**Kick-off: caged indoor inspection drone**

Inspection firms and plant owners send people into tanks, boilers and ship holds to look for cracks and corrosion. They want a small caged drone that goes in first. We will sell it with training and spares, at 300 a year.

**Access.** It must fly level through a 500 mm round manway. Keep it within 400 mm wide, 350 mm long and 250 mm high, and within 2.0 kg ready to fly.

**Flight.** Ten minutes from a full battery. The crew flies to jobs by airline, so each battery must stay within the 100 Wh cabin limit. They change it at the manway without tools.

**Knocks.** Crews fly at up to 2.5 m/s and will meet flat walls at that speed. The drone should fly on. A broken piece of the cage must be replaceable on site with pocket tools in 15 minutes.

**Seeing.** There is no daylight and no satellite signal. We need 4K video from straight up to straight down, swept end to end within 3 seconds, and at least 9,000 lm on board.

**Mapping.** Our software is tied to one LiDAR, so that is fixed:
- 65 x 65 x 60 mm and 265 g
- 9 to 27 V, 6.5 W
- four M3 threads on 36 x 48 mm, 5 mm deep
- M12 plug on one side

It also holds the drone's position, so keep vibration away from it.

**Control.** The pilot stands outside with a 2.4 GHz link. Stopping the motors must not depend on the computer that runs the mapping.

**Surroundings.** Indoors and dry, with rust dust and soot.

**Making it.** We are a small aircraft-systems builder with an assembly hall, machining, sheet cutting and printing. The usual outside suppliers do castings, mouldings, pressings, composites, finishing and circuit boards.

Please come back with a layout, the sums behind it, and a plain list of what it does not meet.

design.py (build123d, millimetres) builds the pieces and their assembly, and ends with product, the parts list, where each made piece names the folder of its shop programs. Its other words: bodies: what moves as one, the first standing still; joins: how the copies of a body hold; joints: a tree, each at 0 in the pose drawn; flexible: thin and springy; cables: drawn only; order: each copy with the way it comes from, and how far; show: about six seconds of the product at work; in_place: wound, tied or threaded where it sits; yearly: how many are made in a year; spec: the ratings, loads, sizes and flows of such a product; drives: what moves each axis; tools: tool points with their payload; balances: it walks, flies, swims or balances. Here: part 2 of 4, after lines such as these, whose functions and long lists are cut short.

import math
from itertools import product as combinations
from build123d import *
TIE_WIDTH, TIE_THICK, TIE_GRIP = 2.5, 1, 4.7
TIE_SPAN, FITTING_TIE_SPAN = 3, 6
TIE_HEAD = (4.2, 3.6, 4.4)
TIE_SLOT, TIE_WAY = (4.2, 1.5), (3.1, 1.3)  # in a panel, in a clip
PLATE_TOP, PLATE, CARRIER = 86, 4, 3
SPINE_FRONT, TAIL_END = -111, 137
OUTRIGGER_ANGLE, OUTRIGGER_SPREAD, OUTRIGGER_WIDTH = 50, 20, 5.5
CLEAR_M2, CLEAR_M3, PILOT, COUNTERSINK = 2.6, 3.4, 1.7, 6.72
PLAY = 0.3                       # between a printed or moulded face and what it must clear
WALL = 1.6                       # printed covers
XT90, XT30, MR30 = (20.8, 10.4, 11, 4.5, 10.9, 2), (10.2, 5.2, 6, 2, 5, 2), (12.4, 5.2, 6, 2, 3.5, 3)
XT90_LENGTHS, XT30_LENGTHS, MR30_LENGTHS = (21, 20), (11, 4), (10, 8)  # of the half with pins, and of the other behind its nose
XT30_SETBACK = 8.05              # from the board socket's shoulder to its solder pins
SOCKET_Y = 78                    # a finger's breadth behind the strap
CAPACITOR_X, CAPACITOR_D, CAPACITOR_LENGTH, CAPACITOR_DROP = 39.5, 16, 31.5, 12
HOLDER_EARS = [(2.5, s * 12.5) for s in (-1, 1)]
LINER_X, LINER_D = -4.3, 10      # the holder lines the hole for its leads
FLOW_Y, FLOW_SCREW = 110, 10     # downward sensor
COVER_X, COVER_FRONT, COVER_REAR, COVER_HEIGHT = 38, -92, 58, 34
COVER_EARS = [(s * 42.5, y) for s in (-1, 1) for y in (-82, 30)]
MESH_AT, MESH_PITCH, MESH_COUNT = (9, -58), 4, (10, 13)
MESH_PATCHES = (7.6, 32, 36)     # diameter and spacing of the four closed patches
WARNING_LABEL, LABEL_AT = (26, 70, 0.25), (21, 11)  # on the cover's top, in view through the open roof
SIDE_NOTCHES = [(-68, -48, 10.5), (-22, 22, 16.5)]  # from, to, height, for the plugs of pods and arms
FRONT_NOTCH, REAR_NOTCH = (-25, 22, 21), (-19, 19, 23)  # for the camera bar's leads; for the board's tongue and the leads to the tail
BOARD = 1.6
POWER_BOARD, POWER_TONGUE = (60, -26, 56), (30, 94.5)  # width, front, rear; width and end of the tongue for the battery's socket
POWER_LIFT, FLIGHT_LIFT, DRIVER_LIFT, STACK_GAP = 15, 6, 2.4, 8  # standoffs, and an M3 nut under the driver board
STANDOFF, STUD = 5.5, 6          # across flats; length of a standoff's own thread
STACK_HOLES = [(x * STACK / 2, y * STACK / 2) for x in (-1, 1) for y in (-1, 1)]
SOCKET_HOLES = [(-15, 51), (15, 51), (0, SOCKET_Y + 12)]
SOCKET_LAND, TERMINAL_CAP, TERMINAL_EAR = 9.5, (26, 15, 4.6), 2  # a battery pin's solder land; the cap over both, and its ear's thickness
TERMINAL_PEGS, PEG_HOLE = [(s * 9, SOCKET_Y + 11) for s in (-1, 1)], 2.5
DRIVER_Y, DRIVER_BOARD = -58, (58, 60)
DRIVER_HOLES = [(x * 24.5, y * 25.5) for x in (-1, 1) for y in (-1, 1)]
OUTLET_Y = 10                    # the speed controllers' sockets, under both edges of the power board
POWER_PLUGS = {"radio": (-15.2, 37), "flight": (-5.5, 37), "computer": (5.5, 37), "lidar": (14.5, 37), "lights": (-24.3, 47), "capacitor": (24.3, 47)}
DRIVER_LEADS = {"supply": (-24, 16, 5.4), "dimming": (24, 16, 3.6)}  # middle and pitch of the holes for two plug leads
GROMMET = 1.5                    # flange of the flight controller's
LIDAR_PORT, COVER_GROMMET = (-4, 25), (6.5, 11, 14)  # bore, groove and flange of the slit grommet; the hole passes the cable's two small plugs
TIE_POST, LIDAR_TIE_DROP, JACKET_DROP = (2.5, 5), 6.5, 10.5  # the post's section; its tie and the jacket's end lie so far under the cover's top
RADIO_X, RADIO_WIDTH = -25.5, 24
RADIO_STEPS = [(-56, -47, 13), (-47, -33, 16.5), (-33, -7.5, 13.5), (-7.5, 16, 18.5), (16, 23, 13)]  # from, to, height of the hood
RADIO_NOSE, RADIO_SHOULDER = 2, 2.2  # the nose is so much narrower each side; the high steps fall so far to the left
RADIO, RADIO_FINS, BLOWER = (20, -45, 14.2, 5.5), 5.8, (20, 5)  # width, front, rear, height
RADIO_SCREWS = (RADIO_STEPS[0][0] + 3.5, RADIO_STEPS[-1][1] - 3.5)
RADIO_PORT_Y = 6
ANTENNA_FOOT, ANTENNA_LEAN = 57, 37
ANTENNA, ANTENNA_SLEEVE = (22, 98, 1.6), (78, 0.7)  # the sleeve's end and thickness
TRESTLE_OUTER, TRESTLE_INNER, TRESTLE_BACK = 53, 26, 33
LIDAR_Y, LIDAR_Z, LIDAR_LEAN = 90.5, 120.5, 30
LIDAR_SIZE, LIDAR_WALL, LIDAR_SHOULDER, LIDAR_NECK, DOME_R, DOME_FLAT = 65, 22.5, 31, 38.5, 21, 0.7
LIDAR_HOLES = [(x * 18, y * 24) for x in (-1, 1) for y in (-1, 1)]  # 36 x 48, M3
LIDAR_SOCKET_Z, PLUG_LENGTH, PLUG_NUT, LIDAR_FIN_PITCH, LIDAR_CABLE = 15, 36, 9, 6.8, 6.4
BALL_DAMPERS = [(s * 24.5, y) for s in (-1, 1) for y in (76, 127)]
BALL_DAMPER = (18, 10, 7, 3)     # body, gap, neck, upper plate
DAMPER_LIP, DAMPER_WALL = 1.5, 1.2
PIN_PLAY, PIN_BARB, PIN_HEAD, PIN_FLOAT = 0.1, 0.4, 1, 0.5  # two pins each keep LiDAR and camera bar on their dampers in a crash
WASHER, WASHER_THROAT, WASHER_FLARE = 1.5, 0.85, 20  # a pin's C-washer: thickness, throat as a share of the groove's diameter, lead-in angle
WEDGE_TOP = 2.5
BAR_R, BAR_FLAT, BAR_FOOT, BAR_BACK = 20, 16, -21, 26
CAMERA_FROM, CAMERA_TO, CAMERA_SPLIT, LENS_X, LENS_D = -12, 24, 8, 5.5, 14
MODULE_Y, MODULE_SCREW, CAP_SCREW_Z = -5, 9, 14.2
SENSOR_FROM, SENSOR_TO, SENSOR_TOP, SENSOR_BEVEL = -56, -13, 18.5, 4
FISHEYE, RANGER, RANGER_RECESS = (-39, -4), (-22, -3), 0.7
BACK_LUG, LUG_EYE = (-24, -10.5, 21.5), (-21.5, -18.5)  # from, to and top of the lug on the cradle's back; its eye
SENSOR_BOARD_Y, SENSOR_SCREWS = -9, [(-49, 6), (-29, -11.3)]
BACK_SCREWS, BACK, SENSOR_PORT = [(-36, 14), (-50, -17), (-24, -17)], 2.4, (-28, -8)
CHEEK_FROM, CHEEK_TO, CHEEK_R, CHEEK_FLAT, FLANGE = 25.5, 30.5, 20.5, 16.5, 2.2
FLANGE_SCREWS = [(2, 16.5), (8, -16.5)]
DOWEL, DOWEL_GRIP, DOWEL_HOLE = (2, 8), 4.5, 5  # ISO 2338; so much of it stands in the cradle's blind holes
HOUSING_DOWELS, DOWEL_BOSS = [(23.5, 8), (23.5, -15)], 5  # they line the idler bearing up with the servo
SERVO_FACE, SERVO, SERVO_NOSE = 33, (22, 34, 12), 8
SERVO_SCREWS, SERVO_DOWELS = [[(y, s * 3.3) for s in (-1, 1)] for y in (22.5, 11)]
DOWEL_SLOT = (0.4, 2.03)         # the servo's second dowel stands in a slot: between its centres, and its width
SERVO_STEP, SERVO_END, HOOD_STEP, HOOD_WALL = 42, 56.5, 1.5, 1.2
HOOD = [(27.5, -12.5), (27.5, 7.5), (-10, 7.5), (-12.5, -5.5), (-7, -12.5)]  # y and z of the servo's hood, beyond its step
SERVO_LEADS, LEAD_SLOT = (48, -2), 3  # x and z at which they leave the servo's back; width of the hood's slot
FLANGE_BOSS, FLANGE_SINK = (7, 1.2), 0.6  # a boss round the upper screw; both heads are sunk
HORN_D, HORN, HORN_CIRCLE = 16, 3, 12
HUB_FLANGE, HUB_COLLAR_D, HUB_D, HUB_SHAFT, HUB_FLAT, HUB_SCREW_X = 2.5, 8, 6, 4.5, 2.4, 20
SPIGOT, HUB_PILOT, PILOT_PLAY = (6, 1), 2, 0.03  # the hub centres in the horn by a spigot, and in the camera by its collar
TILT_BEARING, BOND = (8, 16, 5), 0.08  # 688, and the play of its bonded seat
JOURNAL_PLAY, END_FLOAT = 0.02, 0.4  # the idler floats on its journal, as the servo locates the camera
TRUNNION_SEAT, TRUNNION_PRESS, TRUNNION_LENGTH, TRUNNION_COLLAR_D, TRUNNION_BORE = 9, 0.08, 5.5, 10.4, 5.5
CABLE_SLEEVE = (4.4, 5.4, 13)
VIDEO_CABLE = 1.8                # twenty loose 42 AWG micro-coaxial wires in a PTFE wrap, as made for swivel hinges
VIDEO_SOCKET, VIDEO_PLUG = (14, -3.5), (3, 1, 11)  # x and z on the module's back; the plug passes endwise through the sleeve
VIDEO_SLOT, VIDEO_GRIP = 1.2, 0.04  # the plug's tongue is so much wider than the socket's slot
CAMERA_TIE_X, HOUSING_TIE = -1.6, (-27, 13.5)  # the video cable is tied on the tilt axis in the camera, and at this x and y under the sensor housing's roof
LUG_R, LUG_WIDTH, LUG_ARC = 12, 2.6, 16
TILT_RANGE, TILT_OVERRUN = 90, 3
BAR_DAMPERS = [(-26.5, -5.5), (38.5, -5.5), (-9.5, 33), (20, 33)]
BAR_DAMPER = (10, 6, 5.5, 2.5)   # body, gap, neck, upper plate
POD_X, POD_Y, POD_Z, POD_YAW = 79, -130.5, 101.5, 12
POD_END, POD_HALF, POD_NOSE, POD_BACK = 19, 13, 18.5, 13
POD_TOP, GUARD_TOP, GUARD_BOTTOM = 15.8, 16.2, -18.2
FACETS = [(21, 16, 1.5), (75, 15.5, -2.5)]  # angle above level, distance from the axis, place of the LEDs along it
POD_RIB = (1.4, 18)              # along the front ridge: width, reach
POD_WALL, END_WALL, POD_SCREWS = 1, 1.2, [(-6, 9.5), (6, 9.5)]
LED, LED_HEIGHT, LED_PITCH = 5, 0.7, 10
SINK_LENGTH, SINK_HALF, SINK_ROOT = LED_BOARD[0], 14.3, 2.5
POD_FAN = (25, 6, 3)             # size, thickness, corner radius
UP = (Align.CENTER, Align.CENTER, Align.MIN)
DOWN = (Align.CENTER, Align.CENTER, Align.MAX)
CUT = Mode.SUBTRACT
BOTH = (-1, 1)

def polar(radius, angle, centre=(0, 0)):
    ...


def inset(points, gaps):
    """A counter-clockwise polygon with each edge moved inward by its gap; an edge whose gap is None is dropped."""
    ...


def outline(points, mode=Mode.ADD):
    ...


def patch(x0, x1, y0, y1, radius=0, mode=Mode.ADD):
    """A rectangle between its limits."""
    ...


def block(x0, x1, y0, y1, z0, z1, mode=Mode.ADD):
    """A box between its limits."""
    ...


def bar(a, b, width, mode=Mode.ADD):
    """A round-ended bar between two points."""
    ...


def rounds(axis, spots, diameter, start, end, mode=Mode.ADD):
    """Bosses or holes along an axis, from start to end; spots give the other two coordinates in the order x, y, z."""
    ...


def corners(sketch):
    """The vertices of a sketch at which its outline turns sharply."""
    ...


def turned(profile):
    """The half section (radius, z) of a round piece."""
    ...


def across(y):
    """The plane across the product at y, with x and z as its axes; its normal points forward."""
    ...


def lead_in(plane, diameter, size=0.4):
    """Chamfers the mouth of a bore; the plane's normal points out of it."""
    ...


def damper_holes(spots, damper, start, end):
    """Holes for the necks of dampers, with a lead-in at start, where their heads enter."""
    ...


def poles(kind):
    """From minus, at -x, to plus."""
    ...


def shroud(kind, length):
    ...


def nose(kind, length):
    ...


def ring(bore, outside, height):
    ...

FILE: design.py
def make_capacitor():
    r = CAPACITOR_D / 2
    with BuildPart() as can:
        revolve(turned([(0, 0), (r, 0), (r, -2), (r - 0.6, -3), (r, -4), (r, 0.6 - CAPACITOR_LENGTH), (r - 0.6, -CAPACITOR_LENGTH), (0, -CAPACITOR_LENGTH)]), Axis.Z)
    return can.part


def make_capacitor_holder():
    """A cup under the main plate; z = 0 bears on the plate."""
    r, mouth, ears = (CAPACITOR_D + PLAY) / 2, -CAPACITOR_DROP - 6.5, HOLDER_EARS
    with BuildPart() as holder:
        with BuildSketch():
            bar(*ears, 5.5)
        extrude(amount=-7)
        Cylinder(r + 1.3, -mouth, align=DOWN)
        revolve(turned([(0, -1), (6, -1), (6, -CAPACITOR_DROP), (r, -CAPACITOR_DROP), (r, mouth + 0.4), (r + 0.4, mouth), (0, mouth)]), Axis.Z, mode=CUT)
        rounds("z", [(LINER_X, 0)], LINER_D, -1, PLATE - PLAY)
        rounds("z", [(LINER_X, 0)], LINER_D - 2, -8, PLATE, CUT)
        rounds("z", ears, PILOT, -7, 0, CUT)
    return holder.part


def make_flow_sensor():
    """Optical flow camera and rangefinder, looking down through the plate"""
    with BuildPart() as sensor:
        with BuildSketch():
            RectangleRounded(16, 2 * FLOW_SCREW + 6, 2)
        extrude(amount=6.5)
        rounds("z", [(0, -2.2)], 6.5, -3, 0)
        block(-2.5, 2.5, 2.5, 5, -1.5, 0)
        rounds("z", [(0, s * FLOW_SCREW) for s in BOTH], 2, 0, 5, CUT)
    return sensor.part


# ---------------------------------------------------------------- Electronics

def outlet_place(side, end):
    """A speed controller's socket, from the power board's underside: z faces outward, x runs from minus to plus, y up."""
    return Plane((side * POWER_BOARD[0] / 2, end * OUTLET_Y, -XT30[1] / 2), x_dir=(0, side, 0), z_dir=(side, 0, 0)).location


def outlet_pins(side, end):
    """Minus and plus, on the board."""
    return [tuple((outlet_place(side, end) * Pos(x, 0, -XT30_SETBACK)).position)[:2] for x, _ in poles(XT30)]


def power_outline():
    (width, front, rear), (tongue, tip) = POWER_BOARD, POWER_TONGUE
    half = [(width / 2, front), (width / 2, rear), (tongue / 2, rear), (tongue / 2, tip)]
    with BuildSketch() as plan:
        outline(half + [(-x, y) for x, y in reversed(half)])
        fillet(plan.vertices(), 2)
    return plan.sketch


def make_power_board():
    """Battery socket on a tongue, a fuse and a keyed socket for each load, 5 V and 12 V converters"""
    plan = power_outline()
    with BuildPart() as board:
        with BuildSketch():
            add(plan)
            with Locations(*STACK_HOLES, *SOCKET_HOLES):
                Circle(1.6, mode=CUT)
            with Locations(*[(x, SOCKET_Y) for x, _ in poles(XT90)]):
                Circle((XT90[3] + PLAY) / 2, mode=CUT)
            with Locations(*[pin for side, end in combinations(BOTH, BOTH) for pin in outlet_pins(side, end)]):
                Circle(0.95, mode=CUT)
            with Locations(*[(x, y - 4.32) for x, y in (POWER_PLUGS["lights"], POWER_PLUGS["capacitor"])]):  # the pegs of both Micro-Fit sockets
                Circle(1.5, mode=CUT)
            with Locations(*TERMINAL_PEGS):
                Circle(PEG_HOLE / 2, mode=CUT)
        extrude(amount=BOARD)
    return board.part


def make_terminal_cap():
    """Shuts each of the battery's unfused pins in a pocket of its own. Two pegs locate it, and the tongue's screw holds it; z = 0 lies on the board"""
    (width, length, height), screw = TERMINAL_CAP, SOCKET_HOLES[-1]
    with BuildPart() as cap:
        with BuildSketch():
            patch(-width / 2, width / 2, SOCKET_Y - length / 2, POWER_TONGUE[1] - 0.5, 3)
        extrude(amount=TERMINAL_EAR)
        with BuildSketch():
            with Locations((0, SOCKET_Y)):
                RectangleRounded(width, length, 3)
        extrude(amount=height)
        chamfer(cap.edges().group_by(Axis.Z)[-1], 0.8)
        rounds("z", TERMINAL_PEGS, PEG_HOLE - PLAY, -BOARD, 0)
        chamfer(cap.edges().group_by(Axis.Z)[0], 0.4)
        rounds("z", [(x, SOCKET_Y) for x, _ in poles(XT90)], SOCKET_LAND + 0.5, 0, height - WALL, CUT)
        rounds("z", [screw], CLEAR_M3, 0, TERMINAL_EAR, CUT)
    return cap.part


def make_outlet_socket():
    """XT30PW-F: lies under the power board's edge, its two pins bent up through the board"""
    shell, pin = nose(XT30, XT30_LENGTHS[1]), 1.7
    with BuildPart() as socket:
        add(shell)
        rounds("z", poles(XT30), pin + 0.7, -XT30_SETBACK - 1.2, -XT30_LENGTHS[1])
        rounds("y", [(x, -XT30_SETBACK) for x, _ in poles(XT30)], pin, 0, XT30[1] / 2 + BOARD + 0.8)
    return socket.part


def make_outlet_plug():
    return shroud(XT30, XT30_LENGTHS[0])


def make_light_driver_board():
    """A dimmable constant-current driver for each of the four strings, and the fans' converter"""
    with BuildPart() as board:
        with BuildSketch():
            RectangleRounded(*DRIVER_BOARD, 2)
            with Locations(*DRIVER_HOLES):
                Circle(1.6, mode=CUT)
            with Locations(DRIVER_LEADS["supply"][:2]), GridLocations(0, DRIVER_LEADS["supply"][2], 1, 2):
                Circle(0.875, mode=CUT)
        extrude(amount=BOARD)
    return board.part


def make_flight_controller():
    """Processor, inertial sensors, barometer and four latching sockets"""
    with BuildPart() as board:
        with BuildSketch():
            RectangleRounded(38, 38, 3)
            with Locations(*STACK_HOLES):
                Circle(2.1, mode=CUT)
        extrude(amount=BOARD)
        block(-7, 3, -5, 5, BOARD, BOARD + 1.4)
        block(5, 9, -2, 2, BOARD, BOARD + 1)
        with PolarLocations(0, 4):
            block(14.5, 19, -10, 10, BOARD, BOARD + 3)
    return board.part


def make_grommet():
    with BuildPart() as grommet:
        revolve(turned([(1.55, -GROMMET), (3.2, -GROMMET), (3.2, 0), (2.1, 0), (2.1, BOARD), (3.2, BOARD), (3.2, BOARD + GROMMET), (1.55, BOARD + GROMMET)]), Axis.Z)
    return grommet.part


def make_computer():
    """Carrier board with its processor module and sockets at both ends"""
    with BuildPart() as board:
        with BuildSketch():
            RectangleRounded(*DRIVER_BOARD, 2)
            with Locations(*DRIVER_HOLES):
                Circle(1.6, mode=CUT)
        extrude(amount=BOARD)
        block(-22, 25, -19, 19, BOARD, BOARD + 3)
        for s in BOTH:
            block(-19, 19, s * 24, s * DRIVER_BOARD[1] / 2, BOARD, BOARD + 4)
    return board.part


def make_computer_sink():
    with BuildPart() as sink:
        block(-18, 18, -18, 18, 0, 2)
        with GridLocations(0, 3.5, 1, 11):
            block(-18, 18, -0.5, 0.5, 2, 7)
    return sink.part


def fan(size, thick, radius):
    """Frame, hub and seven blades."""
    bore, hub = size / 2 - 0.8, size / 5
    with BuildPart() as part:
        with BuildSketch():
            RectangleRounded(size, size, radius)
            Circle(bore, mode=CUT)
            Circle(hub)
        extrude(amount=thick)
        with PolarLocations((bore + hub) / 2 - 0.2, 7):
            with Locations(Pos(0, 0, thick / 2) * Rot(35, 0, 0)):
                Box(bore - hub + 1.2, hub, 0.7)
    return part.part


def make_computer_fan():
    return fan(35, 7, 3)


def standoff(length, stud=0):
    """Hexagonal, M3: tapped through, or tapped above and with a stud below."""
    with BuildPart() as part:
        with BuildSketch():
            RegularPolygon(STANDOFF / 2, 6, major_radius=False)
        extrude(amount=length)
        rounds("z", [(0, 0)], 3, 1.5 if stud else 0, length, CUT)
        if stud:
            rounds("z", [(0, 0)], 3, -stud, 0)
    return part.part


def make_tall_standoff():
    return standoff(POWER_LIFT)


def make_stack_standoff():
    return standoff(STACK_GAP)


def make_low_standoff():
    return standoff(FLIGHT_LIFT, STUD)


def cover_plan(less):
    with BuildSketch() as plan:
        patch(less - COVER_X, COVER_X - less, COVER_FRONT + less, COVER_REAR - less)
        fillet(plan.vertices(), 8 - less)
    return plan.sketch


def make_electronics_cover():
    """A hood over both board stacks, with the fan's mesh on top. Its notches are open below, so it goes on last, over the plugged leads; z = 0 stands on the main plate."""
    inside, jacket, root, shelf = COVER_HEIGHT - WALL, LIDAR_CABLE / 2, COVER_GROMMET[2] / 2 + PLAY, TIE_POST[1] / 2 + TIE_THICK
    neck, foot = TIE_WIDTH / 2 - LIDAR_TIE_DROP, -TIE_WIDTH / 2 - LIDAR_TIE_DROP - PLAY
    with BuildPart() as cover:
        extrude(cover_plan(0), amount=COVER_HEIGHT)
        fillet(cover.edges().group_by(Axis.Z)[-1], 3)
        with BuildSketch():
            for x, y in COVER_EARS:
                bar((x, y), (math.copysign(COVER_X - 2, x), y), 8)
        extrude(amount=7)
        extrude(cover_plan(WALL), amount=inside, mode=CUT)
        rounds("z", COVER_EARS, 4, 0, 5.5, CUT)  # heat-set inserts
        with BuildSketch(Plane.YZ):  # outlets and cable notches in the sides
            with Locations((DRIVER_Y, 19)), GridLocations(5, 0, 7, 1):
                SlotOverall(12, 2.2, rotation=90)
            for start, end, height in SIDE_NOTCHES:
                patch(start, end, -2, height, 2)
        extrude(amount=COVER_X + 0.01, both=True, mode=CUT)
        with BuildSketch(across(COVER_FRONT + WALL)):
            patch(*FRONT_NOTCH[:2], -2, FRONT_NOTCH[2], 2)
        extrude(amount=WALL + 1, mode=CUT)
        with BuildSketch(across(COVER_REAR - WALL)):
            patch(*REAR_NOTCH[:2], -2, REAR_NOTCH[2], 2)
        extrude(amount=-WALL - 1, mode=CUT)
        rounds("z", [LIDAR_PORT], COVER_GROMMET[1], inside, COVER_HEIGHT, CUT)
        with Locations((*LIDAR_PORT, COVER_HEIGHT)):  # the LiDAR's cable is tied to this post, under a shelf that steps round the grommet
            block(root, root + 3, -shelf, shelf, neck, -WALL)
            block(jacket, root, -shelf, shelf, neck, neck + 2)
            block(jacket, jacket + TIE_POST[0], -TIE_POST[1] / 2, TIE_POST[1] / 2, foot, neck)
            block(jacket, jacket + TIE_POST[0] + TIE_THICK, -TIE_POST[1] / 2, TIE_POST[1] / 2, foot - 1.2, foot)
        rounds("z", [(RADIO_X, y) for y in RADIO_SCREWS], CLEAR_M2, inside, COVER_HEIGHT, CUT)
        block(RADIO_X - 7.5, RADIO_X + 7.5, RADIO_PORT_Y - 5, RADIO_PORT_Y + 5, inside, COVER_HEIGHT, CUT)
        with BuildSketch(Plane.XY.offset(COVER_HEIGHT)):
            with Locations(MESH_AT):
                RectangleRounded(*[n * MESH_PITCH + 2 for n in MESH_COUNT], 2)
        extrude(amount=-0.4, mode=CUT)
        with BuildSketch(Plane.XY.offset(inside)):
            with Locations(MESH_AT), GridLocations(MESH_PITCH, MESH_PITCH, *MESH_COUNT):
                Rectangle(MESH_PITCH - 1.2, MESH_PITCH - 1.2)
            with Locations(MESH_AT), GridLocations(*MESH_PATCHES[1:], 2, 2):
                Circle(MESH_PATCHES[0] / 2, mode=CUT)
        extrude(amount=WALL, mode=CUT)
    return cover.part


def make_cable_grommet():
    """Slit, so that it goes round the threaded cable; z = 0 is the cover's top."""
    (r, g, f), lip = [d / 2 for d in COVER_GROMMET], 1.2
    with BuildPart() as part:
        revolve(turned([(r, -WALL - lip), (f - 0.6, -WALL - lip), (f, -WALL - 0.6), (f, -WALL), (g, -WALL), (g, 0), (f, 0), (f, 0.6), (f - 0.6, lip), (r, lip)]), Axis.Z)
        block(-0.1, 0.1, 0, f + 1, -WALL - lip, lip, CUT)
    return part.part


def make_warning_label():
    """Warns of the bare rotors; z = 0 is the cover's top."""
    width, length, thick = WARNING_LABEL
    with BuildPart() as label:
        with BuildSketch():
            RectangleRounded(width, length, 3)
        extrude(amount=thick)
    return label.part


def make_lidar_tie():
    """Drawn tight round the cable's jacket and the cover's post, which lies toward +x"""
    r, (thick, width) = LIDAR_CABLE / 2, TIE_POST
    with BuildSketch() as bundle:
        Circle(r)
        outline([(0, -r), (r + thick, -width / 2), (r + thick, width / 2), (0, r)])
    with BuildPart() as tie:
        with BuildSketch():
            offset(bundle.sketch, TIE_THICK)
            add(bundle.sketch, mode=CUT)
        extrude(amount=TIE_WIDTH / 2, both=True)
        with BuildSketch():
            patch(-r - TIE_HEAD[1], -r, -TIE_HEAD[0] / 2, TIE_HEAD[0] / 2, 0.6)
        extrude(amount=TIE_HEAD[2] / 2, both=True)
    return tie.part


def make_radio():
    """Control and video link, finned lengthwise in front of its blower; its sockets face down"""
    width, front, rear, height = RADIO
    with BuildPart() as radio:
        with BuildSketch():
            patch(-width / 2, width / 2, front, rear, 1.5)
        extrude(amount=height)
        with GridLocations(3, 0, 7, 1):
            block(-0.45, 0.45, front + 1.5, rear - BLOWER[0] - 3, height, height + RADIO_FINS)
    return radio.part


def make_radio_blower():
    """Draws from above and blows toward +y"""
    size, thick = BLOWER
    with BuildPart() as blower:
        with BuildSketch():
            RectangleRounded(size, size, 2)
        extrude(amount=thick)
        with BuildSketch(Plane.XY.offset(0.6)):
            Circle(size / 2 - 1)
            patch(-7, 7, 0, size)
        extrude(amount=thick - 1.2, mode=CUT)
        rounds("z", [(0, 0)], 13, 1, thick, CUT)
        Cylinder(3.5, thick - 1, align=UP)
        with PolarLocations(0, 9):
            block(3, 8, -0.25, 0.25, 1, thick - 1.2)
    return blower.part


def make_radio_cover():
    """A stepped hood over the radio, screwed to the electronics cover. Air enters through the frame in its nose, runs along the fins and leaves at the tail."""
    half, screws, (front, _, low), rear, sill = RADIO_WIDTH / 2, [(0, y) for y in RADIO_SCREWS], RADIO_STEPS[0], RADIO_STEPS[-1][1], RADIO[3]
    with BuildPart() as cover:
        for k, (start, end, height) in enumerate(RADIO_STEPS):
            side, fall = half - RADIO_NOSE * (k == 0), RADIO_SHOULDER if k % 2 else 0.6
            with BuildSketch(across(end)) as step:
                outline([(-side, 0), (side, 0), (side, height), (8 - side, height), (-side, height - fall)])
                fillet(step.vertices().group_by(Axis.X)[-1].sort_by(Axis.Y)[-1], 2 if k % 2 else 1)
            extrude(amount=end - start)
        block(half - RADIO_NOSE - 1, half + 1, front, rear, 0, 1.5)  # foot along the inner side
        block(half, half + 0.8, RADIO_STEPS[3][0] - 3, RADIO_STEPS[3][0] - 1.4, 0, low - 0.5)
        block(WALL + RADIO_NOSE - half, half - RADIO_NOSE - WALL, front + WALL, rear - WALL, 0, low - WALL, CUT)
        block(WALL - half, half - WALL, RADIO_STEPS[1][0] + WALL, rear - WALL, 0, low - WALL + 0.2, CUT)
        for start, end, height in RADIO_STEPS[1::2]:
            block(WALL - half, half - WALL, start + WALL, end - WALL, 0, height - RADIO_SHOULDER - 1, CUT)
        rounds("z", screws, 5.2, 0, sill)
        rounds("z", screws, PILOT, 0, sill, CUT)
        block(-8.4, 8.4, front, front + 0.5, 2, low - WALL, CUT)
        block(-8.4, 8.4, front, front + WALL, sill + PLAY, low - WALL, CUT)
        block(-8.4, 8.4, rear - WALL, rear, sill + PLAY, low - WALL, CUT)  # outlet
    return cover.part


# ---------------------------------------------------------------- Antennas

ANTENNA_PLANE = Plane((ANTENNA_FOOT, 0, 3), x_dir=(0, 1, 0), z_dir=(math.cos(math.radians(ANTENNA_LEAN)), 0, math.sin(math.radians(ANTENNA_LEAN))))
TRESTLE_SCREWS = [polar(TRESTLE_OUTER, s * OUTRIGGER_SPREAD) for s in BOTH]


def make_antenna():
    """A flat dipole, sleeved over most of its length."""
    (width, length, thick), (end, sleeve) = ANTENNA, ANTENNA_SLEEVE
    with BuildPart() as antenna:
        with BuildSketch():
            patch(-width / 2, width / 2, 0, length, 1)
        extrude(amount=thick)
        block(-width / 2, width / 2, 2, end, thick, thick + sleeve)
        block(-width / 2, width / 2, TRESTLE_BACK + 1, end, -sleeve, 0)
    return antenna.part

def make_antenna_trestle():
    """A sloping back on two screwed feet and two struts that saddle the outriggers; z = 0 lies on the carrier."""
    half = ANTENNA[0] / 2 + 1
    with BuildPart() as trestle:
        with BuildSketch(ANTENNA_PLANE):
            patch(-half, half, -1, TRESTLE_BACK, 1)
            patch(-5, 5, 3, TRESTLE_BACK - 14, 3, CUT)
        extrude(amount=-2)
        with Locations(ANTENNA_PLANE):
            block(-half, half, -1.4, 0, -2, 2.4)
            for s in BOTH:
                block(s * (half - 0.85), s * (half + 0.5), TRESTLE_BACK - 7, TRESTLE_BACK - 1, -2, 2.4)
        with BuildSketch():
            for s, spot in zip(BOTH, TRESTLE_SCREWS):
                bar(spot, (ANTENNA_FOOT - 3.2, s * (half - 1)), 4)
        extrude(amount=3.5)
        rounds("z", TRESTLE_SCREWS, 5.6, 0, 7.5)
        rounds("z", TRESTLE_SCREWS, PILOT, 0, 7.5, CUT)
        for s in BOTH:
            foot = Rot(0, 0, s * OUTRIGGER_SPREAD) * Pos(TRESTLE_INNER, 0)
            top = ANTENNA_PLANE.from_local_coords((s * (half - 2), TRESTLE_BACK - 2, -1.6))
            with BuildSketch(Plane.XY.offset(1.5)):
                with Locations(polar(TRESTLE_INNER, s * OUTRIGGER_SPREAD)):
                    Rectangle(3.6, 3.2)
            with BuildSketch(Plane.XY.offset(top.Z)):
                with Locations((top.X - 0.5, top.Y)):
                    Rectangle(3, 3.2)
            loft()
            with Locations(foot):
                block(-3, 3, -OUTRIGGER_WIDTH / 2 - 1.4, OUTRIGGER_WIDTH / 2 + 1.4, -2.5, 1.6)
                block(-4, 4, -OUTRIGGER_WIDTH / 2 - 0.2, OUTRIGGER_WIDTH / 2 + 0.2, -3, 0, CUT)
    return trestle.part


# ---------------------------------------------------------------- LiDAR

WEDGE_Z = PLATE_TOP + BALL_DAMPER[1]
LIDAR_SEAT = Pos(0, LIDAR_Y, LIDAR_Z - WEDGE_Z) * Rot(-LIDAR_LEAN, 0, 0)  # on the wedge


def make_lidar_body():
    half = LIDAR_SIZE / 2
    with BuildPart() as body:
        with BuildSketch():
            RectangleRounded(LIDAR_SIZE, LIDAR_SIZE, 7)
        extrude(amount=LIDAR_WALL)
        for z, size, radius in ((LIDAR_WALL, LIDAR_SIZE, 7), (LIDAR_WALL + 3, LIDAR_SIZE - 3, 8), (LIDAR_SHOULDER, 50, 20)):
            with BuildSketch(Plane.XY.offset(z)):
                RectangleRounded(size, size, radius)
        loft(ruled=True)
        grooves = [(k - 3.5) * LIDAR_FIN_PITCH for k in range(8)]  # they run up both sides and over the shoulder
        with BuildSketch(Plane.XY.offset(LIDAR_WALL - 1)):
            for y, s in combinations(grooves, BOTH):
                bar((s * math.sqrt(28 ** 2 - y * y), y), (s * (half + 3), y), LIDAR_FIN_PITCH / 2)
        add(extrude(amount=LIDAR_NECK, mode=Mode.PRIVATE), mode=CUT)
        with Locations(*[(s * half, y, 4) for y, s in combinations(grooves, BOTH)]):
            Box(5, LIDAR_FIN_PITCH / 2, LIDAR_WALL, align=UP, mode=CUT)
        revolve(turned([(0, LIDAR_SHOULDER - 1), (24, LIDAR_SHOULDER - 1), (23.5, LIDAR_NECK - 1), (22, LIDAR_NECK), (0, LIDAR_NECK)]), Axis.Z)
        with PolarLocations(24, 40):
            block(-0.8, 1, -0.4, 0.4, LIDAR_SHOULDER + 1, LIDAR_NECK, CUT)
        with BuildSketch(Plane.XY.offset(5)):  # the seam of its base
            Rectangle(LIDAR_SIZE + 2, LIDAR_SIZE + 2)
            RectangleRounded(LIDAR_SIZE - 0.8, LIDAR_SIZE - 0.8, 6.6, mode=CUT)
        extrude(amount=0.6, mode=CUT)
        rounds("z", LIDAR_HOLES, 3, 0, 5, CUT)
    return body.part


def make_lidar_dome():
    with BuildPart() as dome:
        Sphere(DOME_R, arc_size1=0, align=UP)
        split(bisect_by=Plane.XY.offset(DOME_R - DOME_FLAT), keep=Keep.BOTTOM)
    return dome.part


def make_lidar_socket():
    """M12 flange socket; z points away from the LiDAR."""
    with BuildPart() as socket:
        with BuildSketch():
            RectangleRounded(19, 17, 3)
        extrude(amount=2)
        with Locations((0, 0, 2)), GridLocations(14, 12, 2, 2):  # four cross-head screws
            Cylinder(1.5, 1, align=UP)
            for turn in (45, -45):
                Box(1.8, 0.4, 1, align=UP, rotation=(0, 0, turn), mode=CUT)
        Cylinder(6, 10, align=UP)
    return socket.part


def make_lidar_plug():
    """M12 cable plug with its moulded boot."""
    with BuildPart() as plug:
        revolve(turned([(0, 6.5), (6, 6.5), (6, 11), (7, 11.5), (7, 24), (4.5, 30), (4, PLUG_LENGTH), (0, PLUG_LENGTH)]), Axis.Z)
    return plug.part


def make_lidar_plug_nut():
    """The plug's coupling nut, with spanner flats."""
    with BuildPart() as nut:
        revolve(turned([(6, 0), (7, 0), (7.5, 0.5), (7.5, PLUG_NUT - 0.5), (7, PLUG_NUT), (6, PLUG_NUT)]), Axis.Z)
        with PolarLocations(0, 6, start_angle=30):
            block(7, 8, -4, 4, 0, PLUG_NUT / 2, CUT)
    return nut.part


def make_lidar_wedge():
    """A base on four dampers, two open side frames and the sloping seat; z = 0 is its underside."""
    half, base = LIDAR_SIZE / 2 - 1, BALL_DAMPER[3]
    front, rear = [(LIDAR_SEAT * Pos(0, s * half, -WEDGE_TOP / 2)).position for s in BOTH]
    frame = [(front.Y, 1), (rear.Y, 1), (rear.Y, rear.Z), (front.Y, front.Z)]
    with BuildPart() as wedge:
        with BuildSketch():
            patch(-half - 1, half + 1, front.Y, BALL_DAMPERS[1][1] + 7, 5)
            patch(-half, half, front.Y, front.Y + 10)
            patch(-15, 15, 119, TAIL_END + 5, 4, CUT)
            patch(-POWER_TONGUE[0] / 2 - 2, POWER_TONGUE[0] / 2 + 2, front.Y - 5, POWER_TONGUE[1] + 2, 3, CUT)  # sways clear of the power board
            patch(-23, 23, POWER_TONGUE[1] + 6, 113, 4, CUT)  # the driver reaches the LiDAR's screws through here
        extrude(amount=base)
        damper_holes(BALL_DAMPERS, BALL_DAMPER, 0, base)
        opening = inset(frame, [base - 1, 12, 4, 5])
        for s in BOTH:
            with BuildSketch(Plane.YZ.offset(s * (half - 1.5))):
                outline(frame)
                outline(opening, CUT)
                bar((front.Y + 25, base), (front.Y + 4, front.Z - 6), 3)
            extrude(amount=1.5, both=True)
            block(s * 23, s * half, front.Y, front.Y + 2.5, 1, front.Z - 1)
        with BuildSketch(Plane(LIDAR_SEAT)):
            RectangleRounded(2 * half, 2 * half + 1, 1.5)
            RectangleRounded(24, 36, 5, mode=CUT)
            with Locations(*LIDAR_HOLES):
                Circle(CLEAR_M3 / 2, mode=CUT)
        extrude(amount=-WEDGE_TOP)
    return wedge.part


def damper(body, gap, neck, upper):
    """A hollow silicone cushion, pulled by its tails first into its bracket and then down through the main plate; the tails are cut off."""
    head, n, bore, low, high = neck / 2 + DAMPER_LIP, neck / 2, neck / 2 - DAMPER_WALL, -PLATE - DAMPER_LIP, gap + upper + DAMPER_LIP
    with BuildPart() as part:
        with BuildSketch(Plane.XZ):
            with BuildLine():
                Polyline((head, 0), (n, 0), (n, -PLATE), (head, -PLATE), (n, low), (bore, low),
                         (bore, high), (n, high), (head, gap + upper), (n, gap + upper), (n, gap), (head, gap))
                ThreePointArc((head, gap), (body / 2, gap / 2), (head, 0))
            make_face()
        revolve(axis=Axis.Z)
    return part.part


def make_ball_damper():
    return damper(*BALL_DAMPER)


def make_bar_damper():
    return damper(*BAR_DAMPER)


def pin_sizes(damper):
    """Radius of the shank, radius of head and washer, and height of the washer's groove above the main plate."""
    _, gap, neck, upper = damper
    return neck / 2 - DAMPER_WALL - PIN_PLAY, neck / 2 + 1, gap + upper + DAMPER_LIP + PIN_FLOAT


def safety_pin(damper):
    """Passes up through a damper with a little end float; z = 0 is the main plate's top."""
    (r, head, groove), low = pin_sizes(damper), -PLATE - DAMPER_LIP
    neck, top = r - PIN_BARB, groove + WASHER
    with BuildPart() as pin:
        revolve(turned([(0, low - PIN_HEAD), (head, low - PIN_HEAD), (head, low), (r, low), (r, groove), (neck, groove), (neck, top),
                        (r, top), (neck - 0.3, top + 1.5), (0, top + 1.5)]), Axis.Z)
    return pin.part


def safety_washer(damper):
    """Snaps sideways into the pin's groove; its throat opens toward +x"""
    r, head, _ = pin_sizes(damper)
    neck = r - PIN_BARB
    lip = (2 * neck / 3, WASHER_THROAT * neck)
    half = [(0, lip[1]), lip, polar(head, WASHER_FLARE, lip)]
    with BuildPart() as washer:
        with BuildSketch():
            Circle(head)
            Circle(neck, mode=CUT)
            outline([(x, -y) for x, y in half] + half[::-1], CUT)
        extrude(amount=WASHER)
    return washer.part


def make_safety_pin():
    return safety_pin(BALL_DAMPER)


def make_safety_washer():
    return safety_washer(BALL_DAMPER)


def make_bar_pin():
    return safety_pin(BAR_DAMPER)


def make_bar_washer():
    return safety_washer(BAR_DAMPER)


# ---------------------------------------------------------------- Camera bar

AXIS = [(0, 0)]
MODULE_SCREWS = [(LENS_X + s * MODULE_SCREW, s * MODULE_SCREW) for s in BOTH]
CAP_SCREWS = [(LENS_X, s * CAP_SCREW_Z) for s in BOTH]
HORN_SCREWS = [polar(HORN_CIRCLE / 2, 45 + 90 * k) for k in range(4)]
HORN_FACE = SERVO_FACE - HORN
TIE_BAR = TIE_GRIP - VIDEO_CABLE                          # depth of a bar that the video cable is tied to
ROOF_BAR_Z = SENSOR_TOP - WALL - TIE_WAY[1] - TIE_BAR     # underside of the one in the sensor housing
VIDEO_PLUG_Y = MODULE_Y + BOARD + 1                       # on its socket


def barrel(less):
    """The camera's outside, or with a wall taken off, its room: a drum with a flat face."""
    with BuildPart() as drum:
        with BuildSketch(Plane.YZ.offset(CAMERA_FROM + less)) as section:
            Circle(BAR_R - less)
            patch(-2 * BAR_R, less - BAR_FLAT, -BAR_R, BAR_R, mode=CUT)
            fillet(corners(section), 8 - less)
        extrude(amount=CAMERA_TO - CAMERA_FROM - 2 * less)
        fillet(drum.edges().filter_by(Plane.YZ), 2.6 - less)
    return drum.part


def camera_case():
    """Shell and cap before they are parted, with the columns for their two screws."""
    with BuildPart() as case:
        for s in BOTH:
            block(LENS_X - 3.2, LENS_X + 3.2, -2, BAR_R, s * (CAP_SCREW_Z - 2.8), s * BAR_R)
        rounds("z", [(HUB_SCREW_X, 0)], 6.4, -BAR_R, 0)
        add(barrel(0), mode=Mode.INTERSECT)
        add(barrel(0) - barrel(WALL))
    return case.part


def make_camera_shell():
    with BuildPart() as shell:
        add(camera_case())
        block(CAMERA_FROM, CAMERA_TO, CAMERA_SPLIT, BAR_R, -BAR_R, BAR_R, CUT)
        rounds("y", [(LENS_X, 0)], LENS_D + 5.5, 1 - BAR_FLAT, 3.4 - BAR_FLAT)
        rounds("y", [(LENS_X, 0)], LENS_D + 0.4, -BAR_FLAT, 0, CUT)
        lead_in(Plane((LENS_X, -BAR_FLAT, 0), z_dir=(0, -1, 0)), LENS_D + 0.4, 1.8)
        # Seats of the module, the trunnion and the hub, and the stop lug
        rounds("y", MODULE_SCREWS, 4.8, 1 - BAR_FLAT, MODULE_Y)
        rounds("y", MODULE_SCREWS, PILOT, MODULE_Y - 6, MODULE_Y, CUT)
        rounds("y", CAP_SCREWS, PILOT, CAMERA_SPLIT - 6, CAMERA_SPLIT, CUT)
        rounds("x", AXIS, 13.5, CAMERA_FROM, CAMERA_FROM + TRUNNION_LENGTH)
        rounds("x", AXIS, TRUNNION_SEAT, CAMERA_FROM, CAMERA_FROM + TRUNNION_LENGTH, CUT)
        lead_in(Plane((CAMERA_FROM, 0, 0), z_dir=(-1, 0, 0)), TRUNNION_SEAT, 0.3)
        depth = HUB_PILOT + HUB_SHAFT + PLAY
        rounds("x", AXIS, 11, CAMERA_TO - depth, CAMERA_TO)
        with BuildSketch(Plane.YZ.offset(CAMERA_TO)):
            Circle((HUB_D + PLAY) / 2)
            patch(-HUB_D, HUB_D, -HUB_D, -HUB_FLAT, mode=CUT)
        extrude(amount=-depth - WALL, mode=CUT)  # open right through the screw's column
        rounds("x", AXIS, HUB_COLLAR_D, CAMERA_TO - HUB_PILOT, CAMERA_TO, CUT)
        lead_in(Plane((CAMERA_TO, 0, 0), z_dir=(1, 0, 0)), HUB_COLLAR_D, 0.3)
        rounds("z", [(HUB_SCREW_X, 0)], 2.2, -BAR_R, 0, CUT)
        rounds("z", [(HUB_SCREW_X, 0)], 4.2, -BAR_R, -HUB_D, CUT)
        with BuildSketch(Plane.YZ.offset(CAMERA_TO - 1)):
            with BuildLine():
                lug = CenterArc((0, 0), LUG_R, 180 - LUG_ARC / 2, LUG_ARC)
            SlotArc(lug, LUG_WIDTH)
        extrude(amount=CHEEK_FROM + 2.5 - CAMERA_TO)
    return shell.part


def make_camera_cap():
    """Closes the camera at the rear; four lips locate it in the shell, and a stirrup holds the video cable on the tilt axis"""
    front, gap, wall = VIDEO_CABLE / 2, TIE_HEAD[2] / 2 + PLAY, BAR_R - WALL
    with BuildPart() as cap:
        add(camera_case())
        block(CAMERA_FROM, CAMERA_TO, -BAR_R, CAMERA_SPLIT, -BAR_R, BAR_R, CUT)
        for (face, way), s in combinations(((CAMERA_FROM + WALL, 1), (CAMERA_TO - WALL, -1)), BOTH):
            block(face + way * 0.2, face + way * 1.4, CAMERA_SPLIT - 1.5, CAMERA_SPLIT + 2, s * 8, s * 14)
            block(face - way * 0.2, face + way * 1.4, CAMERA_SPLIT, CAMERA_SPLIT + 2, s * 8, s * 14)
        with BuildSketch(Plane.YZ.offset(CAMERA_TIE_X)):
            outline([(front, -TIE_SPAN / 2), (front + TIE_BAR, -TIE_SPAN / 2), (wall, -4), (wall, 4), (front + TIE_BAR, TIE_SPAN / 2), (front, TIE_SPAN / 2)])
        extrude(amount=gap + WALL, both=True)
        block(CAMERA_TIE_X - gap, CAMERA_TIE_X + gap, front + TIE_BAR, wall - 2, -5, 5, CUT)
        rounds("y", CAP_SCREWS, CLEAR_M2, CAMERA_SPLIT, BAR_R, CUT)
        rounds("y", CAP_SCREWS, 4.6, CAMERA_SPLIT + 2, BAR_R, CUT)
    return cap.part


def lens_barrel(x, z, back):
    """A stepped lens ring that ends 0.4 behind the bar's face."""
    rounds("y", [(x, z)], LENS_D, 0.4 - BAR_FLAT, back)
    rounds("y", [(x, z)], LENS_D - 3, 0.4 - BAR_FLAT, 1.2 - BAR_FLAT, CUT)
    rounds("y", [(x, z)], LENS_D - 6, 1.2 - BAR_FLAT, 2 - BAR_FLAT, CUT)


def make_camera_module():
    """Supply, control and video share one micro-coaxial socket on its back."""
    (x, z), (width, _, length) = VIDEO_SOCKET, VIDEO_PLUG
    with BuildPart() as module:
        block(LENS_X - 11, LENS_X + 11, MODULE_Y, MODULE_Y + BOARD, -11, 11)
        block(LENS_X - 8, LENS_X + 4, MODULE_Y, MODULE_Y + BOARD + 1.2, 4, 10)
        block(x - width / 2 - 0.3, x + width / 2 + 0.3, MODULE_Y, VIDEO_PLUG_Y, z - length / 2 - 0.3, z + length / 2 + 0.3)
        block(x - VIDEO_SLOT / 2, x + VIDEO_SLOT / 2, VIDEO_PLUG_Y - 0.8, VIDEO_PLUG_Y, z - length / 2 + 1, z + length / 2 - 1, CUT)
        lens_barrel(LENS_X, 0, MODULE_Y)
        rounds("y", MODULE_SCREWS, CLEAR_M2, MODULE_Y, 0, CUT)
    return module.part


def make_video_plug():
    """Twenty pins at a pitch of 0.4; y = 0 lies on the socket, and the wires leave toward -x"""
    (width, thick, length), tongue = VIDEO_PLUG, (VIDEO_SLOT + VIDEO_GRIP) / 2
    with BuildPart() as plug:
        block(-width / 2, width / 2, 0, thick, -length / 2, length / 2)
        block(-tongue, tongue, -0.7, 0, 1 - length / 2, length / 2 - 1)
    return plug.part


def lens():
    """The domed front element; z points out of the camera."""
    with BuildPart() as glass:
        with BuildSketch(Plane.XZ):
            with BuildLine():
                Polyline((0, 1.6), (0, 0), (LENS_D / 2 - 3, 0), (LENS_D / 2 - 3, 0.5))
                RadiusArc((LENS_D / 2 - 3, 0.5), (0, 1.6), -7.9)
            make_face()
        revolve(axis=Axis.Z)
    return glass.part


def make_camera_lens():
    return lens()


def make_fisheye_lens():
    return lens()


def make_visual_sensor():
    """Fisheye camera and rangefinder on one board."""
    with BuildPart() as sensor:
        block(-52, -20, SENSOR_BOARD_Y, SENSOR_BOARD_Y + BOARD, -14, 9)
        block(-45, -33, SENSOR_BOARD_Y, SENSOR_BOARD_Y + 5, -9, 3)
        lens_barrel(*FISHEYE, SENSOR_BOARD_Y)
        with BuildSketch(across(SENSOR_BOARD_Y)):
            with Locations(RANGER):
                SlotOverall(9, 4, rotation=90)
        extrude(amount=BAR_FLAT + SENSOR_BOARD_Y - WALL - PLAY)
        rounds("y", [(RANGER[0], RANGER[1] + s * 2.4) for s in BOTH], 3.2, -BAR_FLAT, SENSOR_BOARD_Y - 4, CUT)
        rounds("y", SENSOR_SCREWS, CLEAR_M2, SENSOR_BOARD_Y, 0, CUT)
    return sensor.part


def dowel_lugs(face, back, floor):
    """Two reamed lugs against the bar's back, from the face at which housing and cradle meet."""
    for y, z in HOUSING_DOWELS:
        block(face, back, y - DOWEL_BOSS / 2, BAR_BACK, z - DOWEL_BOSS / 2, z + DOWEL_BOSS / 2)
        rounds("x", [(y, z)], DOWEL[0], face, floor, CUT)
        lead_in(Plane((face, y, z), z_dir=(face - back, 0, 0)), DOWEL[0], 0.3)


def cheek_section():
    """Round behind and above, flat in front and square at the chin."""
    with BuildSketch() as section:
        Circle(CHEEK_R)
        patch(-CHEEK_R, 0, BAR_FOOT, 0)
        patch(-2 * CHEEK_R, -CHEEK_FLAT, BAR_FOOT, CHEEK_R, mode=CUT)
        fillet(section.vertices().group_by(Axis.X)[0].sort_by(Axis.Y)[-1], 10)
        fillet(section.vertices().group_by(Axis.X)[0].sort_by(Axis.Y)[0], 3)
    return section.sketch


def sensor_section(less, floor, rear):
    with BuildSketch(Plane.YZ) as section:
        patch(less - BAR_FLAT, rear, BAR_FOOT + floor, SENSOR_TOP - less)
        low, high = section.vertices().group_by(Axis.X)[0].sort_by(Axis.Y)
        fillet(high, 13 - less)
        fillet(section.vertices().group_by(Axis.X)[0].sort_by(Axis.Y)[0], 6 - 1.4 * less)
    return section.sketch


def sensor_drum(start, end, less, floor, rear):
    """The housing's outside, or with a wall taken off, its room; the left front edge is bevelled."""
    section, front, bevel = sensor_section(less, floor, rear), less - BAR_FLAT, SENSOR_BEVEL - less / 2
    with BuildPart() as drum:
        extrude(Pos(start, 0, 0) * section, amount=end - start, dir=(1, 0, 0))
        if not less:
            chamfer(drum.faces().sort_by(Axis.X)[0].edges().filter_by(lambda e: e.center().Y < rear - 1), 1)
        with BuildSketch():
            outline([(start - 1, front - 1), (start + bevel + 1, front - 1), (start - 1, front + bevel + 1)])
        extrude(amount=2 * BAR_R, both=True, mode=CUT)
    return drum.part


def make_sensor_housing():
    """Holds the visual sensor and the camera's idler bearing; open at the rear."""
    outside, width = TILT_BEARING[1], TILT_BEARING[2] + END_FLOAT
    hull, room = sensor_drum(SENSOR_FROM, SENSOR_TO, 0, 0, BAR_BACK), sensor_drum(SENSOR_FROM + 2, SENSOR_TO - WALL, WALL, BAR_DAMPER[3], BAR_BACK + 1)
    with BuildPart() as housing:
        add(hull)
        with BuildSketch(Plane.YZ.offset(SENSOR_TO)):
            Circle(BAR_R)
            patch(-2 * BAR_R, -BAR_FLAT, -BAR_R, BAR_R, mode=CUT)
        extrude(amount=-3.5)
        add(room, mode=CUT)
        rounds("y", [FISHEYE], LENS_D + 7.5, 1 - BAR_FLAT, 3 - BAR_FLAT)
        rounds("y", [FISHEYE], LENS_D + 0.4, -BAR_FLAT, 0, CUT)
        with Locations(Plane((FISHEYE[0], -BAR_FLAT, FISHEYE[1]), z_dir=(0, -1, 0))):
            Cone(LENS_D / 2 + 0.6, LENS_D / 2 + 2.8, 1.4, align=DOWN, mode=CUT)
        with BuildSketch(across(RANGER_RECESS - BAR_FLAT)):
            patch(RANGER[0] - 5.3, RANGER[0] + 4.5, RANGER[1] - 8, RANGER[1] + 9, 0.8)
        extrude(amount=1, mode=CUT)
        with BuildSketch(across(-BAR_FLAT)):
            with Locations(RANGER):
                SlotOverall(10.2, 5.2, rotation=90)
        extrude(amount=-3, mode=CUT)
        block(RANGER[0] - 3, RANGER[0] + 3, RANGER_RECESS - BAR_FLAT, WALL - BAR_FLAT, RANGER[1] - 0.5, RANGER[1] + 0.5)  # keeps the sender's light from the receiver
        # Bridge for the video cable's tie, bosses, bearing seat, dowel holes and damper hole
        with Locations((*HOUSING_TIE, 0)):
            block(-TIE_WAY[0] / 2 - WALL, TIE_WAY[0] / 2 + WALL, -TIE_SPAN / 2, TIE_SPAN / 2, ROOF_BAR_Z, SENSOR_TOP - WALL)
            block(-TIE_WAY[0] / 2, TIE_WAY[0] / 2, -TIE_SPAN, TIE_SPAN, ROOF_BAR_Z + TIE_BAR, SENSOR_TOP - WALL, CUT)
        rounds("y", SENSOR_SCREWS, 4.8, 1 - BAR_FLAT, SENSOR_BOARD_Y)
        rounds("y", SENSOR_SCREWS, PILOT, SENSOR_BOARD_Y - 5.5, SENSOR_BOARD_Y, CUT)
        for x, z in BACK_SCREWS:
            block(x - 2.6, x + 2.6, BAR_BACK - 10, BAR_BACK, z - 2.6, z + 2.6 + (z > 0))
        rounds("y", BACK_SCREWS, PILOT, BAR_BACK - 8, BAR_BACK, CUT)
        rounds("x", AXIS, outside + 5, SENSOR_TO - width - 1.4, SENSOR_TO)
        rounds("x", AXIS, outside - 2.5, SENSOR_TO - width - 1.4, SENSOR_TO, CUT)
        rounds("x", AXIS, outside + BOND, SENSOR_TO - width, SENSOR_TO, CUT)
        lead_in(Plane((SENSOR_TO, 0, 0), z_dir=(1, 0, 0)), outside + BOND, 0.3)
        dowel_lugs(SENSOR_TO, SENSOR_TO - DOWEL_GRIP, SENSOR_TO - DOWEL_GRIP)
        damper_holes(BAR_DAMPERS[:1], BAR_DAMPER, BAR_FOOT, BAR_FOOT + BAR_DAMPER[3])
    return housing.part


def make_camera_cradle():
    """The servo's cheek, a back that also closes the sensor housing, and a shelf for the rear dampers. Four dowels, in a slot and three holes reamed in one jig, put servo and idler on one axis."""
    back, shelf, (left, y), (right, _), cheek = BAR_BACK + BACK, BAR_FOOT + BAR_DAMPER[3], *BAR_DAMPERS[2:], cheek_section()
    with BuildPart() as cradle:
        with BuildSketch(Plane.YZ.offset(CHEEK_FROM)):
            add(cheek)
            patch(0, back, BAR_FOOT, 12)
        extrude(amount=CHEEK_TO - CHEEK_FROM)
        chamfer(cradle.edges().filter_by(Plane.YZ).filter_by(lambda e: e.center().Y < 0 or e.geom_type == GeomType.CIRCLE), 0.5)
        with BuildSketch(across(BAR_BACK)):
            patch(*BACK_LUG[:2], 10, BACK_LUG[2], 0.6)
            patch(*LUG_EYE, SENSOR_TOP, BACK_LUG[2] - 1.2, mode=CUT)
        extrude(amount=-BACK)
        with BuildSketch(across(BAR_BACK)):
            patch(SENSOR_FROM + 1, SENSOR_TO, BAR_FOOT, SENSOR_TOP, 1.5)
            patch(SENSOR_TO - 2, CHEEK_TO, BAR_FOOT, 12)
            with Locations(*BACK_SCREWS):
                Circle(CLEAR_M2 / 2, mode=CUT)
            with Locations(SENSOR_PORT):
                SlotOverall(16, 7, mode=CUT)
        extrude(amount=-BACK)
        dowel_lugs(SENSOR_TO, SENSOR_TO + DOWEL_HOLE + 2, SENSOR_TO + DOWEL_HOLE)
        with BuildSketch(Plane.XY.offset(BAR_FOOT)):
            patch(left - 7, right + 7, BAR_BACK + 0.5, y + 5.5, 2)
        extrude(amount=BAR_DAMPER[3])
        damper_holes(BAR_DAMPERS[2:], BAR_DAMPER, BAR_FOOT, shelf)
        with BuildSketch(Plane.YZ.offset((left + right) / 2)):
            outline([(back - 1, shelf - 1), (y + 5, shelf - 1), (back - 1, shelf + 10)])
        extrude(amount=1, both=True)
        rounds("x", SERVO_SCREWS + SERVO_DOWELS, 4.6, CHEEK_TO, SERVO_FACE)
        rounds("x", SERVO_SCREWS, 2.2, CHEEK_FROM, SERVO_FACE, CUT)
        rounds("x", SERVO_DOWELS[:1], DOWEL[0], SERVO_FACE - DOWEL_HOLE, SERVO_FACE, CUT)
        lead_in(Plane((SERVO_FACE, *SERVO_DOWELS[0]), z_dir=(1, 0, 0)), DOWEL[0], 0.3)
        with BuildSketch(Plane.YZ.offset(SERVO_FACE)):
            with Locations(SERVO_DOWELS[1]):
                SlotCenterToCenter(*DOWEL_SLOT, rotation=90)
        extrude(amount=-DOWEL_HOLE, mode=CUT)
        chamfer(cradle.edges(Select.LAST).group_by(Axis.X)[-1], 0.3)
        rounds("x", AXIS, HORN_D + 1.5, CHEEK_FROM, CHEEK_TO, CUT)
        rounds("x", FLANGE_SCREWS, PILOT, CHEEK_FROM, CHEEK_TO, CUT)
        with BuildSketch(Plane.YZ.offset(CHEEK_FROM)):  # the stop lug runs in this groove
            with BuildLine():
                half = TILT_RANGE + TILT_OVERRUN + LUG_ARC / 2 - math.degrees(PLAY / LUG_R)
                track = CenterArc((0, 0), LUG_R, 180 - half, 2 * half)
            SlotArc(track, LUG_WIDTH + 2 * PLAY)
        extrude(amount=2, mode=CUT)
    return cradle.part


def make_servo_cover():
    """Flange, stepped hood and the foot for the right front damper. The slot in its back is open to the mouth, so it slides on past the servo's leads."""
    (rear, bottom), (leads, level), slot = HOOD[0], SERVO_LEADS, LEAD_SLOT / 2
    face, (x, y), foot, cheek = CHEEK_TO + FLANGE, BAR_DAMPERS[1], BAR_FOOT + BAR_DAMPER[3], cheek_section()
    with BuildPart() as cover:
        with BuildSketch(Plane.YZ.offset(CHEEK_TO)):
            add(cheek)
            patch(-1, 1, BAR_FOOT, 0)
        extrude(amount=FLANGE)
        chamfer(cover.edges().filter_by(Plane.YZ).filter_by(lambda e: e.length > 1), 0.5)
        rounds("x", FLANGE_SCREWS[:1], FLANGE_BOSS[0], CHEEK_TO + 0.5, face + FLANGE_BOSS[1])
        for end, grow in ((SERVO_STEP, HOOD_STEP), (SERVO_END, 0)):
            with BuildSketch(Plane.YZ.offset(CHEEK_TO)) as section:
                outline(inset(HOOD, [0, *[-grow] * 4]))
                fillet(section.vertices(), 1)
            extrude(amount=end - CHEEK_TO)
        with BuildSketch(Plane.XY.offset(BAR_FOOT)):
            patch(CHEEK_TO, x + 6, y - 7, y + 6.5, 1.5)
        extrude(amount=BAR_DAMPER[3])
        block(CHEEK_TO, face, y - 7, y + 6.5, BAR_FOOT, bottom - 2)
        with BuildSketch(across(y - 7)):
            outline([(face - 1, foot - 1), (x + 5, foot - 1), (x + 5, foot), (face - 1, foot + 4.5)])
        extrude(amount=-1.5)
        with BuildSketch(Plane.YZ.offset(CHEEK_TO)):
            outline(inset(HOOD, [HOOD_WALL] * 5))
        extrude(amount=SERVO_END - HOOD_WALL - CHEEK_TO, mode=CUT)
        rounds("x", AXIS, HORN_D + 0.6, CHEEK_TO, SERVO_FACE, CUT)
        with BuildSketch(across(rear)):  # with a flared mouth
            bar((CHEEK_TO, level), (leads + 3, level), LEAD_SLOT)
            outline([(CHEEK_TO, level - slot - 1), (CHEEK_TO + 2, level - slot), (CHEEK_TO + 2, level + slot), (CHEEK_TO, level + slot + 1)])
        extrude(amount=HOOD_WALL, mode=CUT)
        rounds("x", FLANGE_SCREWS, CLEAR_M2, CHEEK_TO, face, CUT)
        rounds("x", FLANGE_SCREWS, 4.6, face - FLANGE_SINK, face + FLANGE_BOSS[1], CUT)
        damper_holes([(x, y)], BAR_DAMPER, BAR_FOOT, foot)
    return cover.part


def make_servo_case():
    with BuildPart() as case:
        with BuildSketch(Plane.YZ.offset(SERVO_FACE)):
            patch(-SERVO_NOSE, SERVO[1] - SERVO_NOSE, -SERVO[2] / 2, SERVO[2] / 2, 1)
        extrude(amount=SERVO[0])
        rounds("x", SERVO_SCREWS + SERVO_DOWELS, 2, SERVO_FACE, SERVO_FACE + 6, CUT)
        rounds("x", AXIS, 6.1, SERVO_FACE, SERVO_FACE + 8, CUT)
    return case.part


def make_servo_horn():
    with BuildPart() as horn:
        rounds("x", AXIS, HORN_D, HORN_FACE, SERVO_FACE - 0.2)
        rounds("x", AXIS, 6, HORN_FACE, SERVO_FACE + 7.9)
        rounds("x", HORN_SCREWS, 2, HORN_FACE, SERVO_FACE, CUT)
        rounds("x", AXIS, SPIGOT[0], HORN_FACE, HORN_FACE + SPIGOT[1] + 0.2, CUT)
    return horn.part


def make_tilt_hub():
    """z runs from the horn's face toward the camera; the flat lies toward -x"""
    shoulder, spigot, collar = HORN_FACE - CAMERA_TO + HUB_PILOT, (SPIGOT[0] - PILOT_PLAY) / 2, (HUB_COLLAR_D - PILOT_PLAY) / 2
    tip, r = shoulder + HUB_SHAFT, HUB_D / 2
    with BuildPart() as hub:
        revolve(turned([(0, -SPIGOT[1]), (spigot - 0.3, -SPIGOT[1]), (spigot, 0.3 - SPIGOT[1]), (spigot, 0), (HORN_D / 2, 0), (HORN_D / 2, HUB_FLANGE), (collar, HUB_FLANGE),
                        (collar, shoulder - 0.3), (collar - 0.3, shoulder), (r, shoulder), (r, tip - 0.4), (r - 0.4, tip), (0, tip)]), Axis.Z)
        block(-HUB_D, -HUB_FLAT, -HUB_D, HUB_D, shoulder, tip, CUT)
        rounds("z", HORN_SCREWS, 2.2, 0, HUB_FLANGE, CUT)
        rounds("x", [(0, HORN_FACE - HUB_SCREW_X)], 2, -HUB_D, HUB_D, CUT)
    return hub.part


def make_dowel():
    """ISO 2338."""
    with BuildPart() as pin:
        Cylinder(DOWEL[0] / 2, DOWEL[1], align=UP)
        chamfer(pin.edges().filter_by(GeomType.CIRCLE), 0.2)
    return pin.part


def make_trunnion():
    """Hollow for the video cable: z runs from the knurled end pressed into the camera to the journal"""
    seat, collar, journal, bore = (TRUNNION_SEAT + TRUNNION_PRESS) / 2, TRUNNION_COLLAR_D / 2, (TILT_BEARING[0] - JOURNAL_PLAY) / 2, TRUNNION_BORE / 2
    shoulder = TRUNNION_LENGTH + CAMERA_FROM - SENSOR_TO
    tip = shoulder + TILT_BEARING[2] + 2 * END_FLOAT
    with BuildPart() as trunnion:
        revolve(turned([(bore, 0), (seat - 0.4, 0), (seat, 0.4), (seat, TRUNNION_LENGTH), (collar, TRUNNION_LENGTH), (collar, shoulder),
                        (journal, shoulder), (journal, tip - 0.4), (journal - 0.4, tip), (bore, tip)]), Axis.Z)
    return trunnion.part


def make_cable_sleeve():
    """Lines the trunnion, so that the video cable twists on plastic"""
    return ring(*CABLE_SLEEVE)


def make_tilt_bearing_inner():
    return ring(TILT_BEARING[0], 10.6, TILT_BEARING[2])


def make_tilt_bearing_outer():
    return ring(10.7, *TILT_BEARING[1:])


# ---------------------------------------------------------------- Light pods

def pod_section(depth, top, bottom):
    """Four facets in front, depth under the housing's, running into a square back."""
    (a, near, _), (b, far, _) = FACETS
    (ca, sa), (cb, sb), near, far = polar(1, a), polar(1, b), near - depth, far - depth
    knee = (-(near * sb - far * sa) / (ca * sb - cb * sa), (ca * far - cb * near) / (ca * sb - cb * sa))
    ridge = lambda z: ((z * sb - far) / cb, z)
    upper, lower = [knee, ridge(top), (POD_BACK, top)], [knee, ridge(bottom), (POD_BACK, bottom)]
    return [(-near / ca, 0), *[(y, -z) for y, z in lower], *reversed(upper)]


def facet_places(depth, side=1):
    """The middle of each LED board, from the top facet down: x toward the pod's outer end, z outward."""
    places = []
    for (angle, distance, along), s in zip([*reversed(FACETS), *FACETS], (1, 1, -1, -1)):
        c, h = polar(1, angle)
        out, onward = Vector(0, -c, s * h), Vector(0, h, s * c)
        places.append(Plane(out * (distance - depth) + onward * along, x_dir=(side, 0, 0), z_dir=out).location)
    return places


LED_SPOTS = [(s * LED_PITCH / 2, 0) for s in BOTH]
FAN_Y = POD_BACK - POD_FAN[0] / 2

def pod_housing(side):
    """Faceted between two guards and open at the rear; the fan draws air in at the inner end, and it leaves at the outer."""
    seat, room, (size, _, radius) = POD_Z - PLATE_TOP, POD_END - END_WALL, POD_FAN
    with BuildPart() as pod:
        for s in BOTH:
            with BuildSketch(Plane.YZ.offset(s * POD_HALF)) as guard:
                patch(-POD_NOSE, POD_BACK, GUARD_BOTTOM, GUARD_TOP)
                fillet(guard.vertices().group_by(Axis.X)[0], 14)
            extrude(amount=s * (POD_END - POD_HALF))
        chamfer(pod.edges().filter_by(Plane.YZ).filter_by(lambda e: abs(e.center().X) > POD_HALF + 1), 0.6)
        with BuildSketch(Plane.YZ):
            outline(pod_section(0, POD_TOP, seat))
        extrude(amount=POD_HALF + 1, both=True)
        block(-POD_HALF - 1, POD_HALF + 1, -POD_RIB[1], 1 - POD_RIB[1], -POD_RIB[0] / 2, POD_RIB[0] / 2)
        block(-POD_END - 1, POD_END + 1, 0, POD_BACK + 1, GUARD_BOTTOM - 1, -seat, CUT)
        with BuildSketch(Plane.YZ.offset(room)):
            outline(pod_section(POD_WALL, SINK_HALF + PLAY, SINK_HALF))
        extrude(amount=-room - SINK_LENGTH / 2 - 2 * PLAY, mode=CUT)
        with BuildSketch(Plane.YZ.offset(-room)):  # the fan's pocket
            patch(POD_BACK - size - 0.2, POD_BACK + 2 * radius, -size / 2 - 0.2, size / 2 + 0.2, radius + 0.6)
        extrude(amount=room - SINK_LENGTH / 2 - PLAY, mode=CUT)
        for place in facet_places(POD_WALL + 0.05):
            with BuildSketch(Plane(place)):
                with Locations(*LED_SPOTS):
                    RectangleRounded(LED + 1, LED + 1, 0.6)
            extrude(amount=POD_WALL + 0.2, taper=-25, mode=CUT)
        with BuildSketch(Plane.YZ.offset(-room)):
            with Locations((FAN_Y, 0)):
                Circle(size / 2 - 1.5)
                Circle(size / 5, mode=CUT)
                with PolarLocations(0, 3):
                    Rectangle(size, 1.2, mode=CUT)
        extrude(amount=-END_WALL, mode=CUT)
        block(room - 1, POD_END + 1, 2, POD_BACK + 1, -SINK_HALF + 1, 0, CUT)
        rounds("z", POD_SCREWS, CLEAR_M3, GUARD_BOTTOM, -SINK_HALF + 0.1, CUT)
        if side < 0:
            mirror(about=Plane.YZ, mode=Mode.REPLACE)
    return pod.part


def make_right_pod_housing():
    return pod_housing(1)


def make_left_pod_housing():
    return pod_housing(-1)
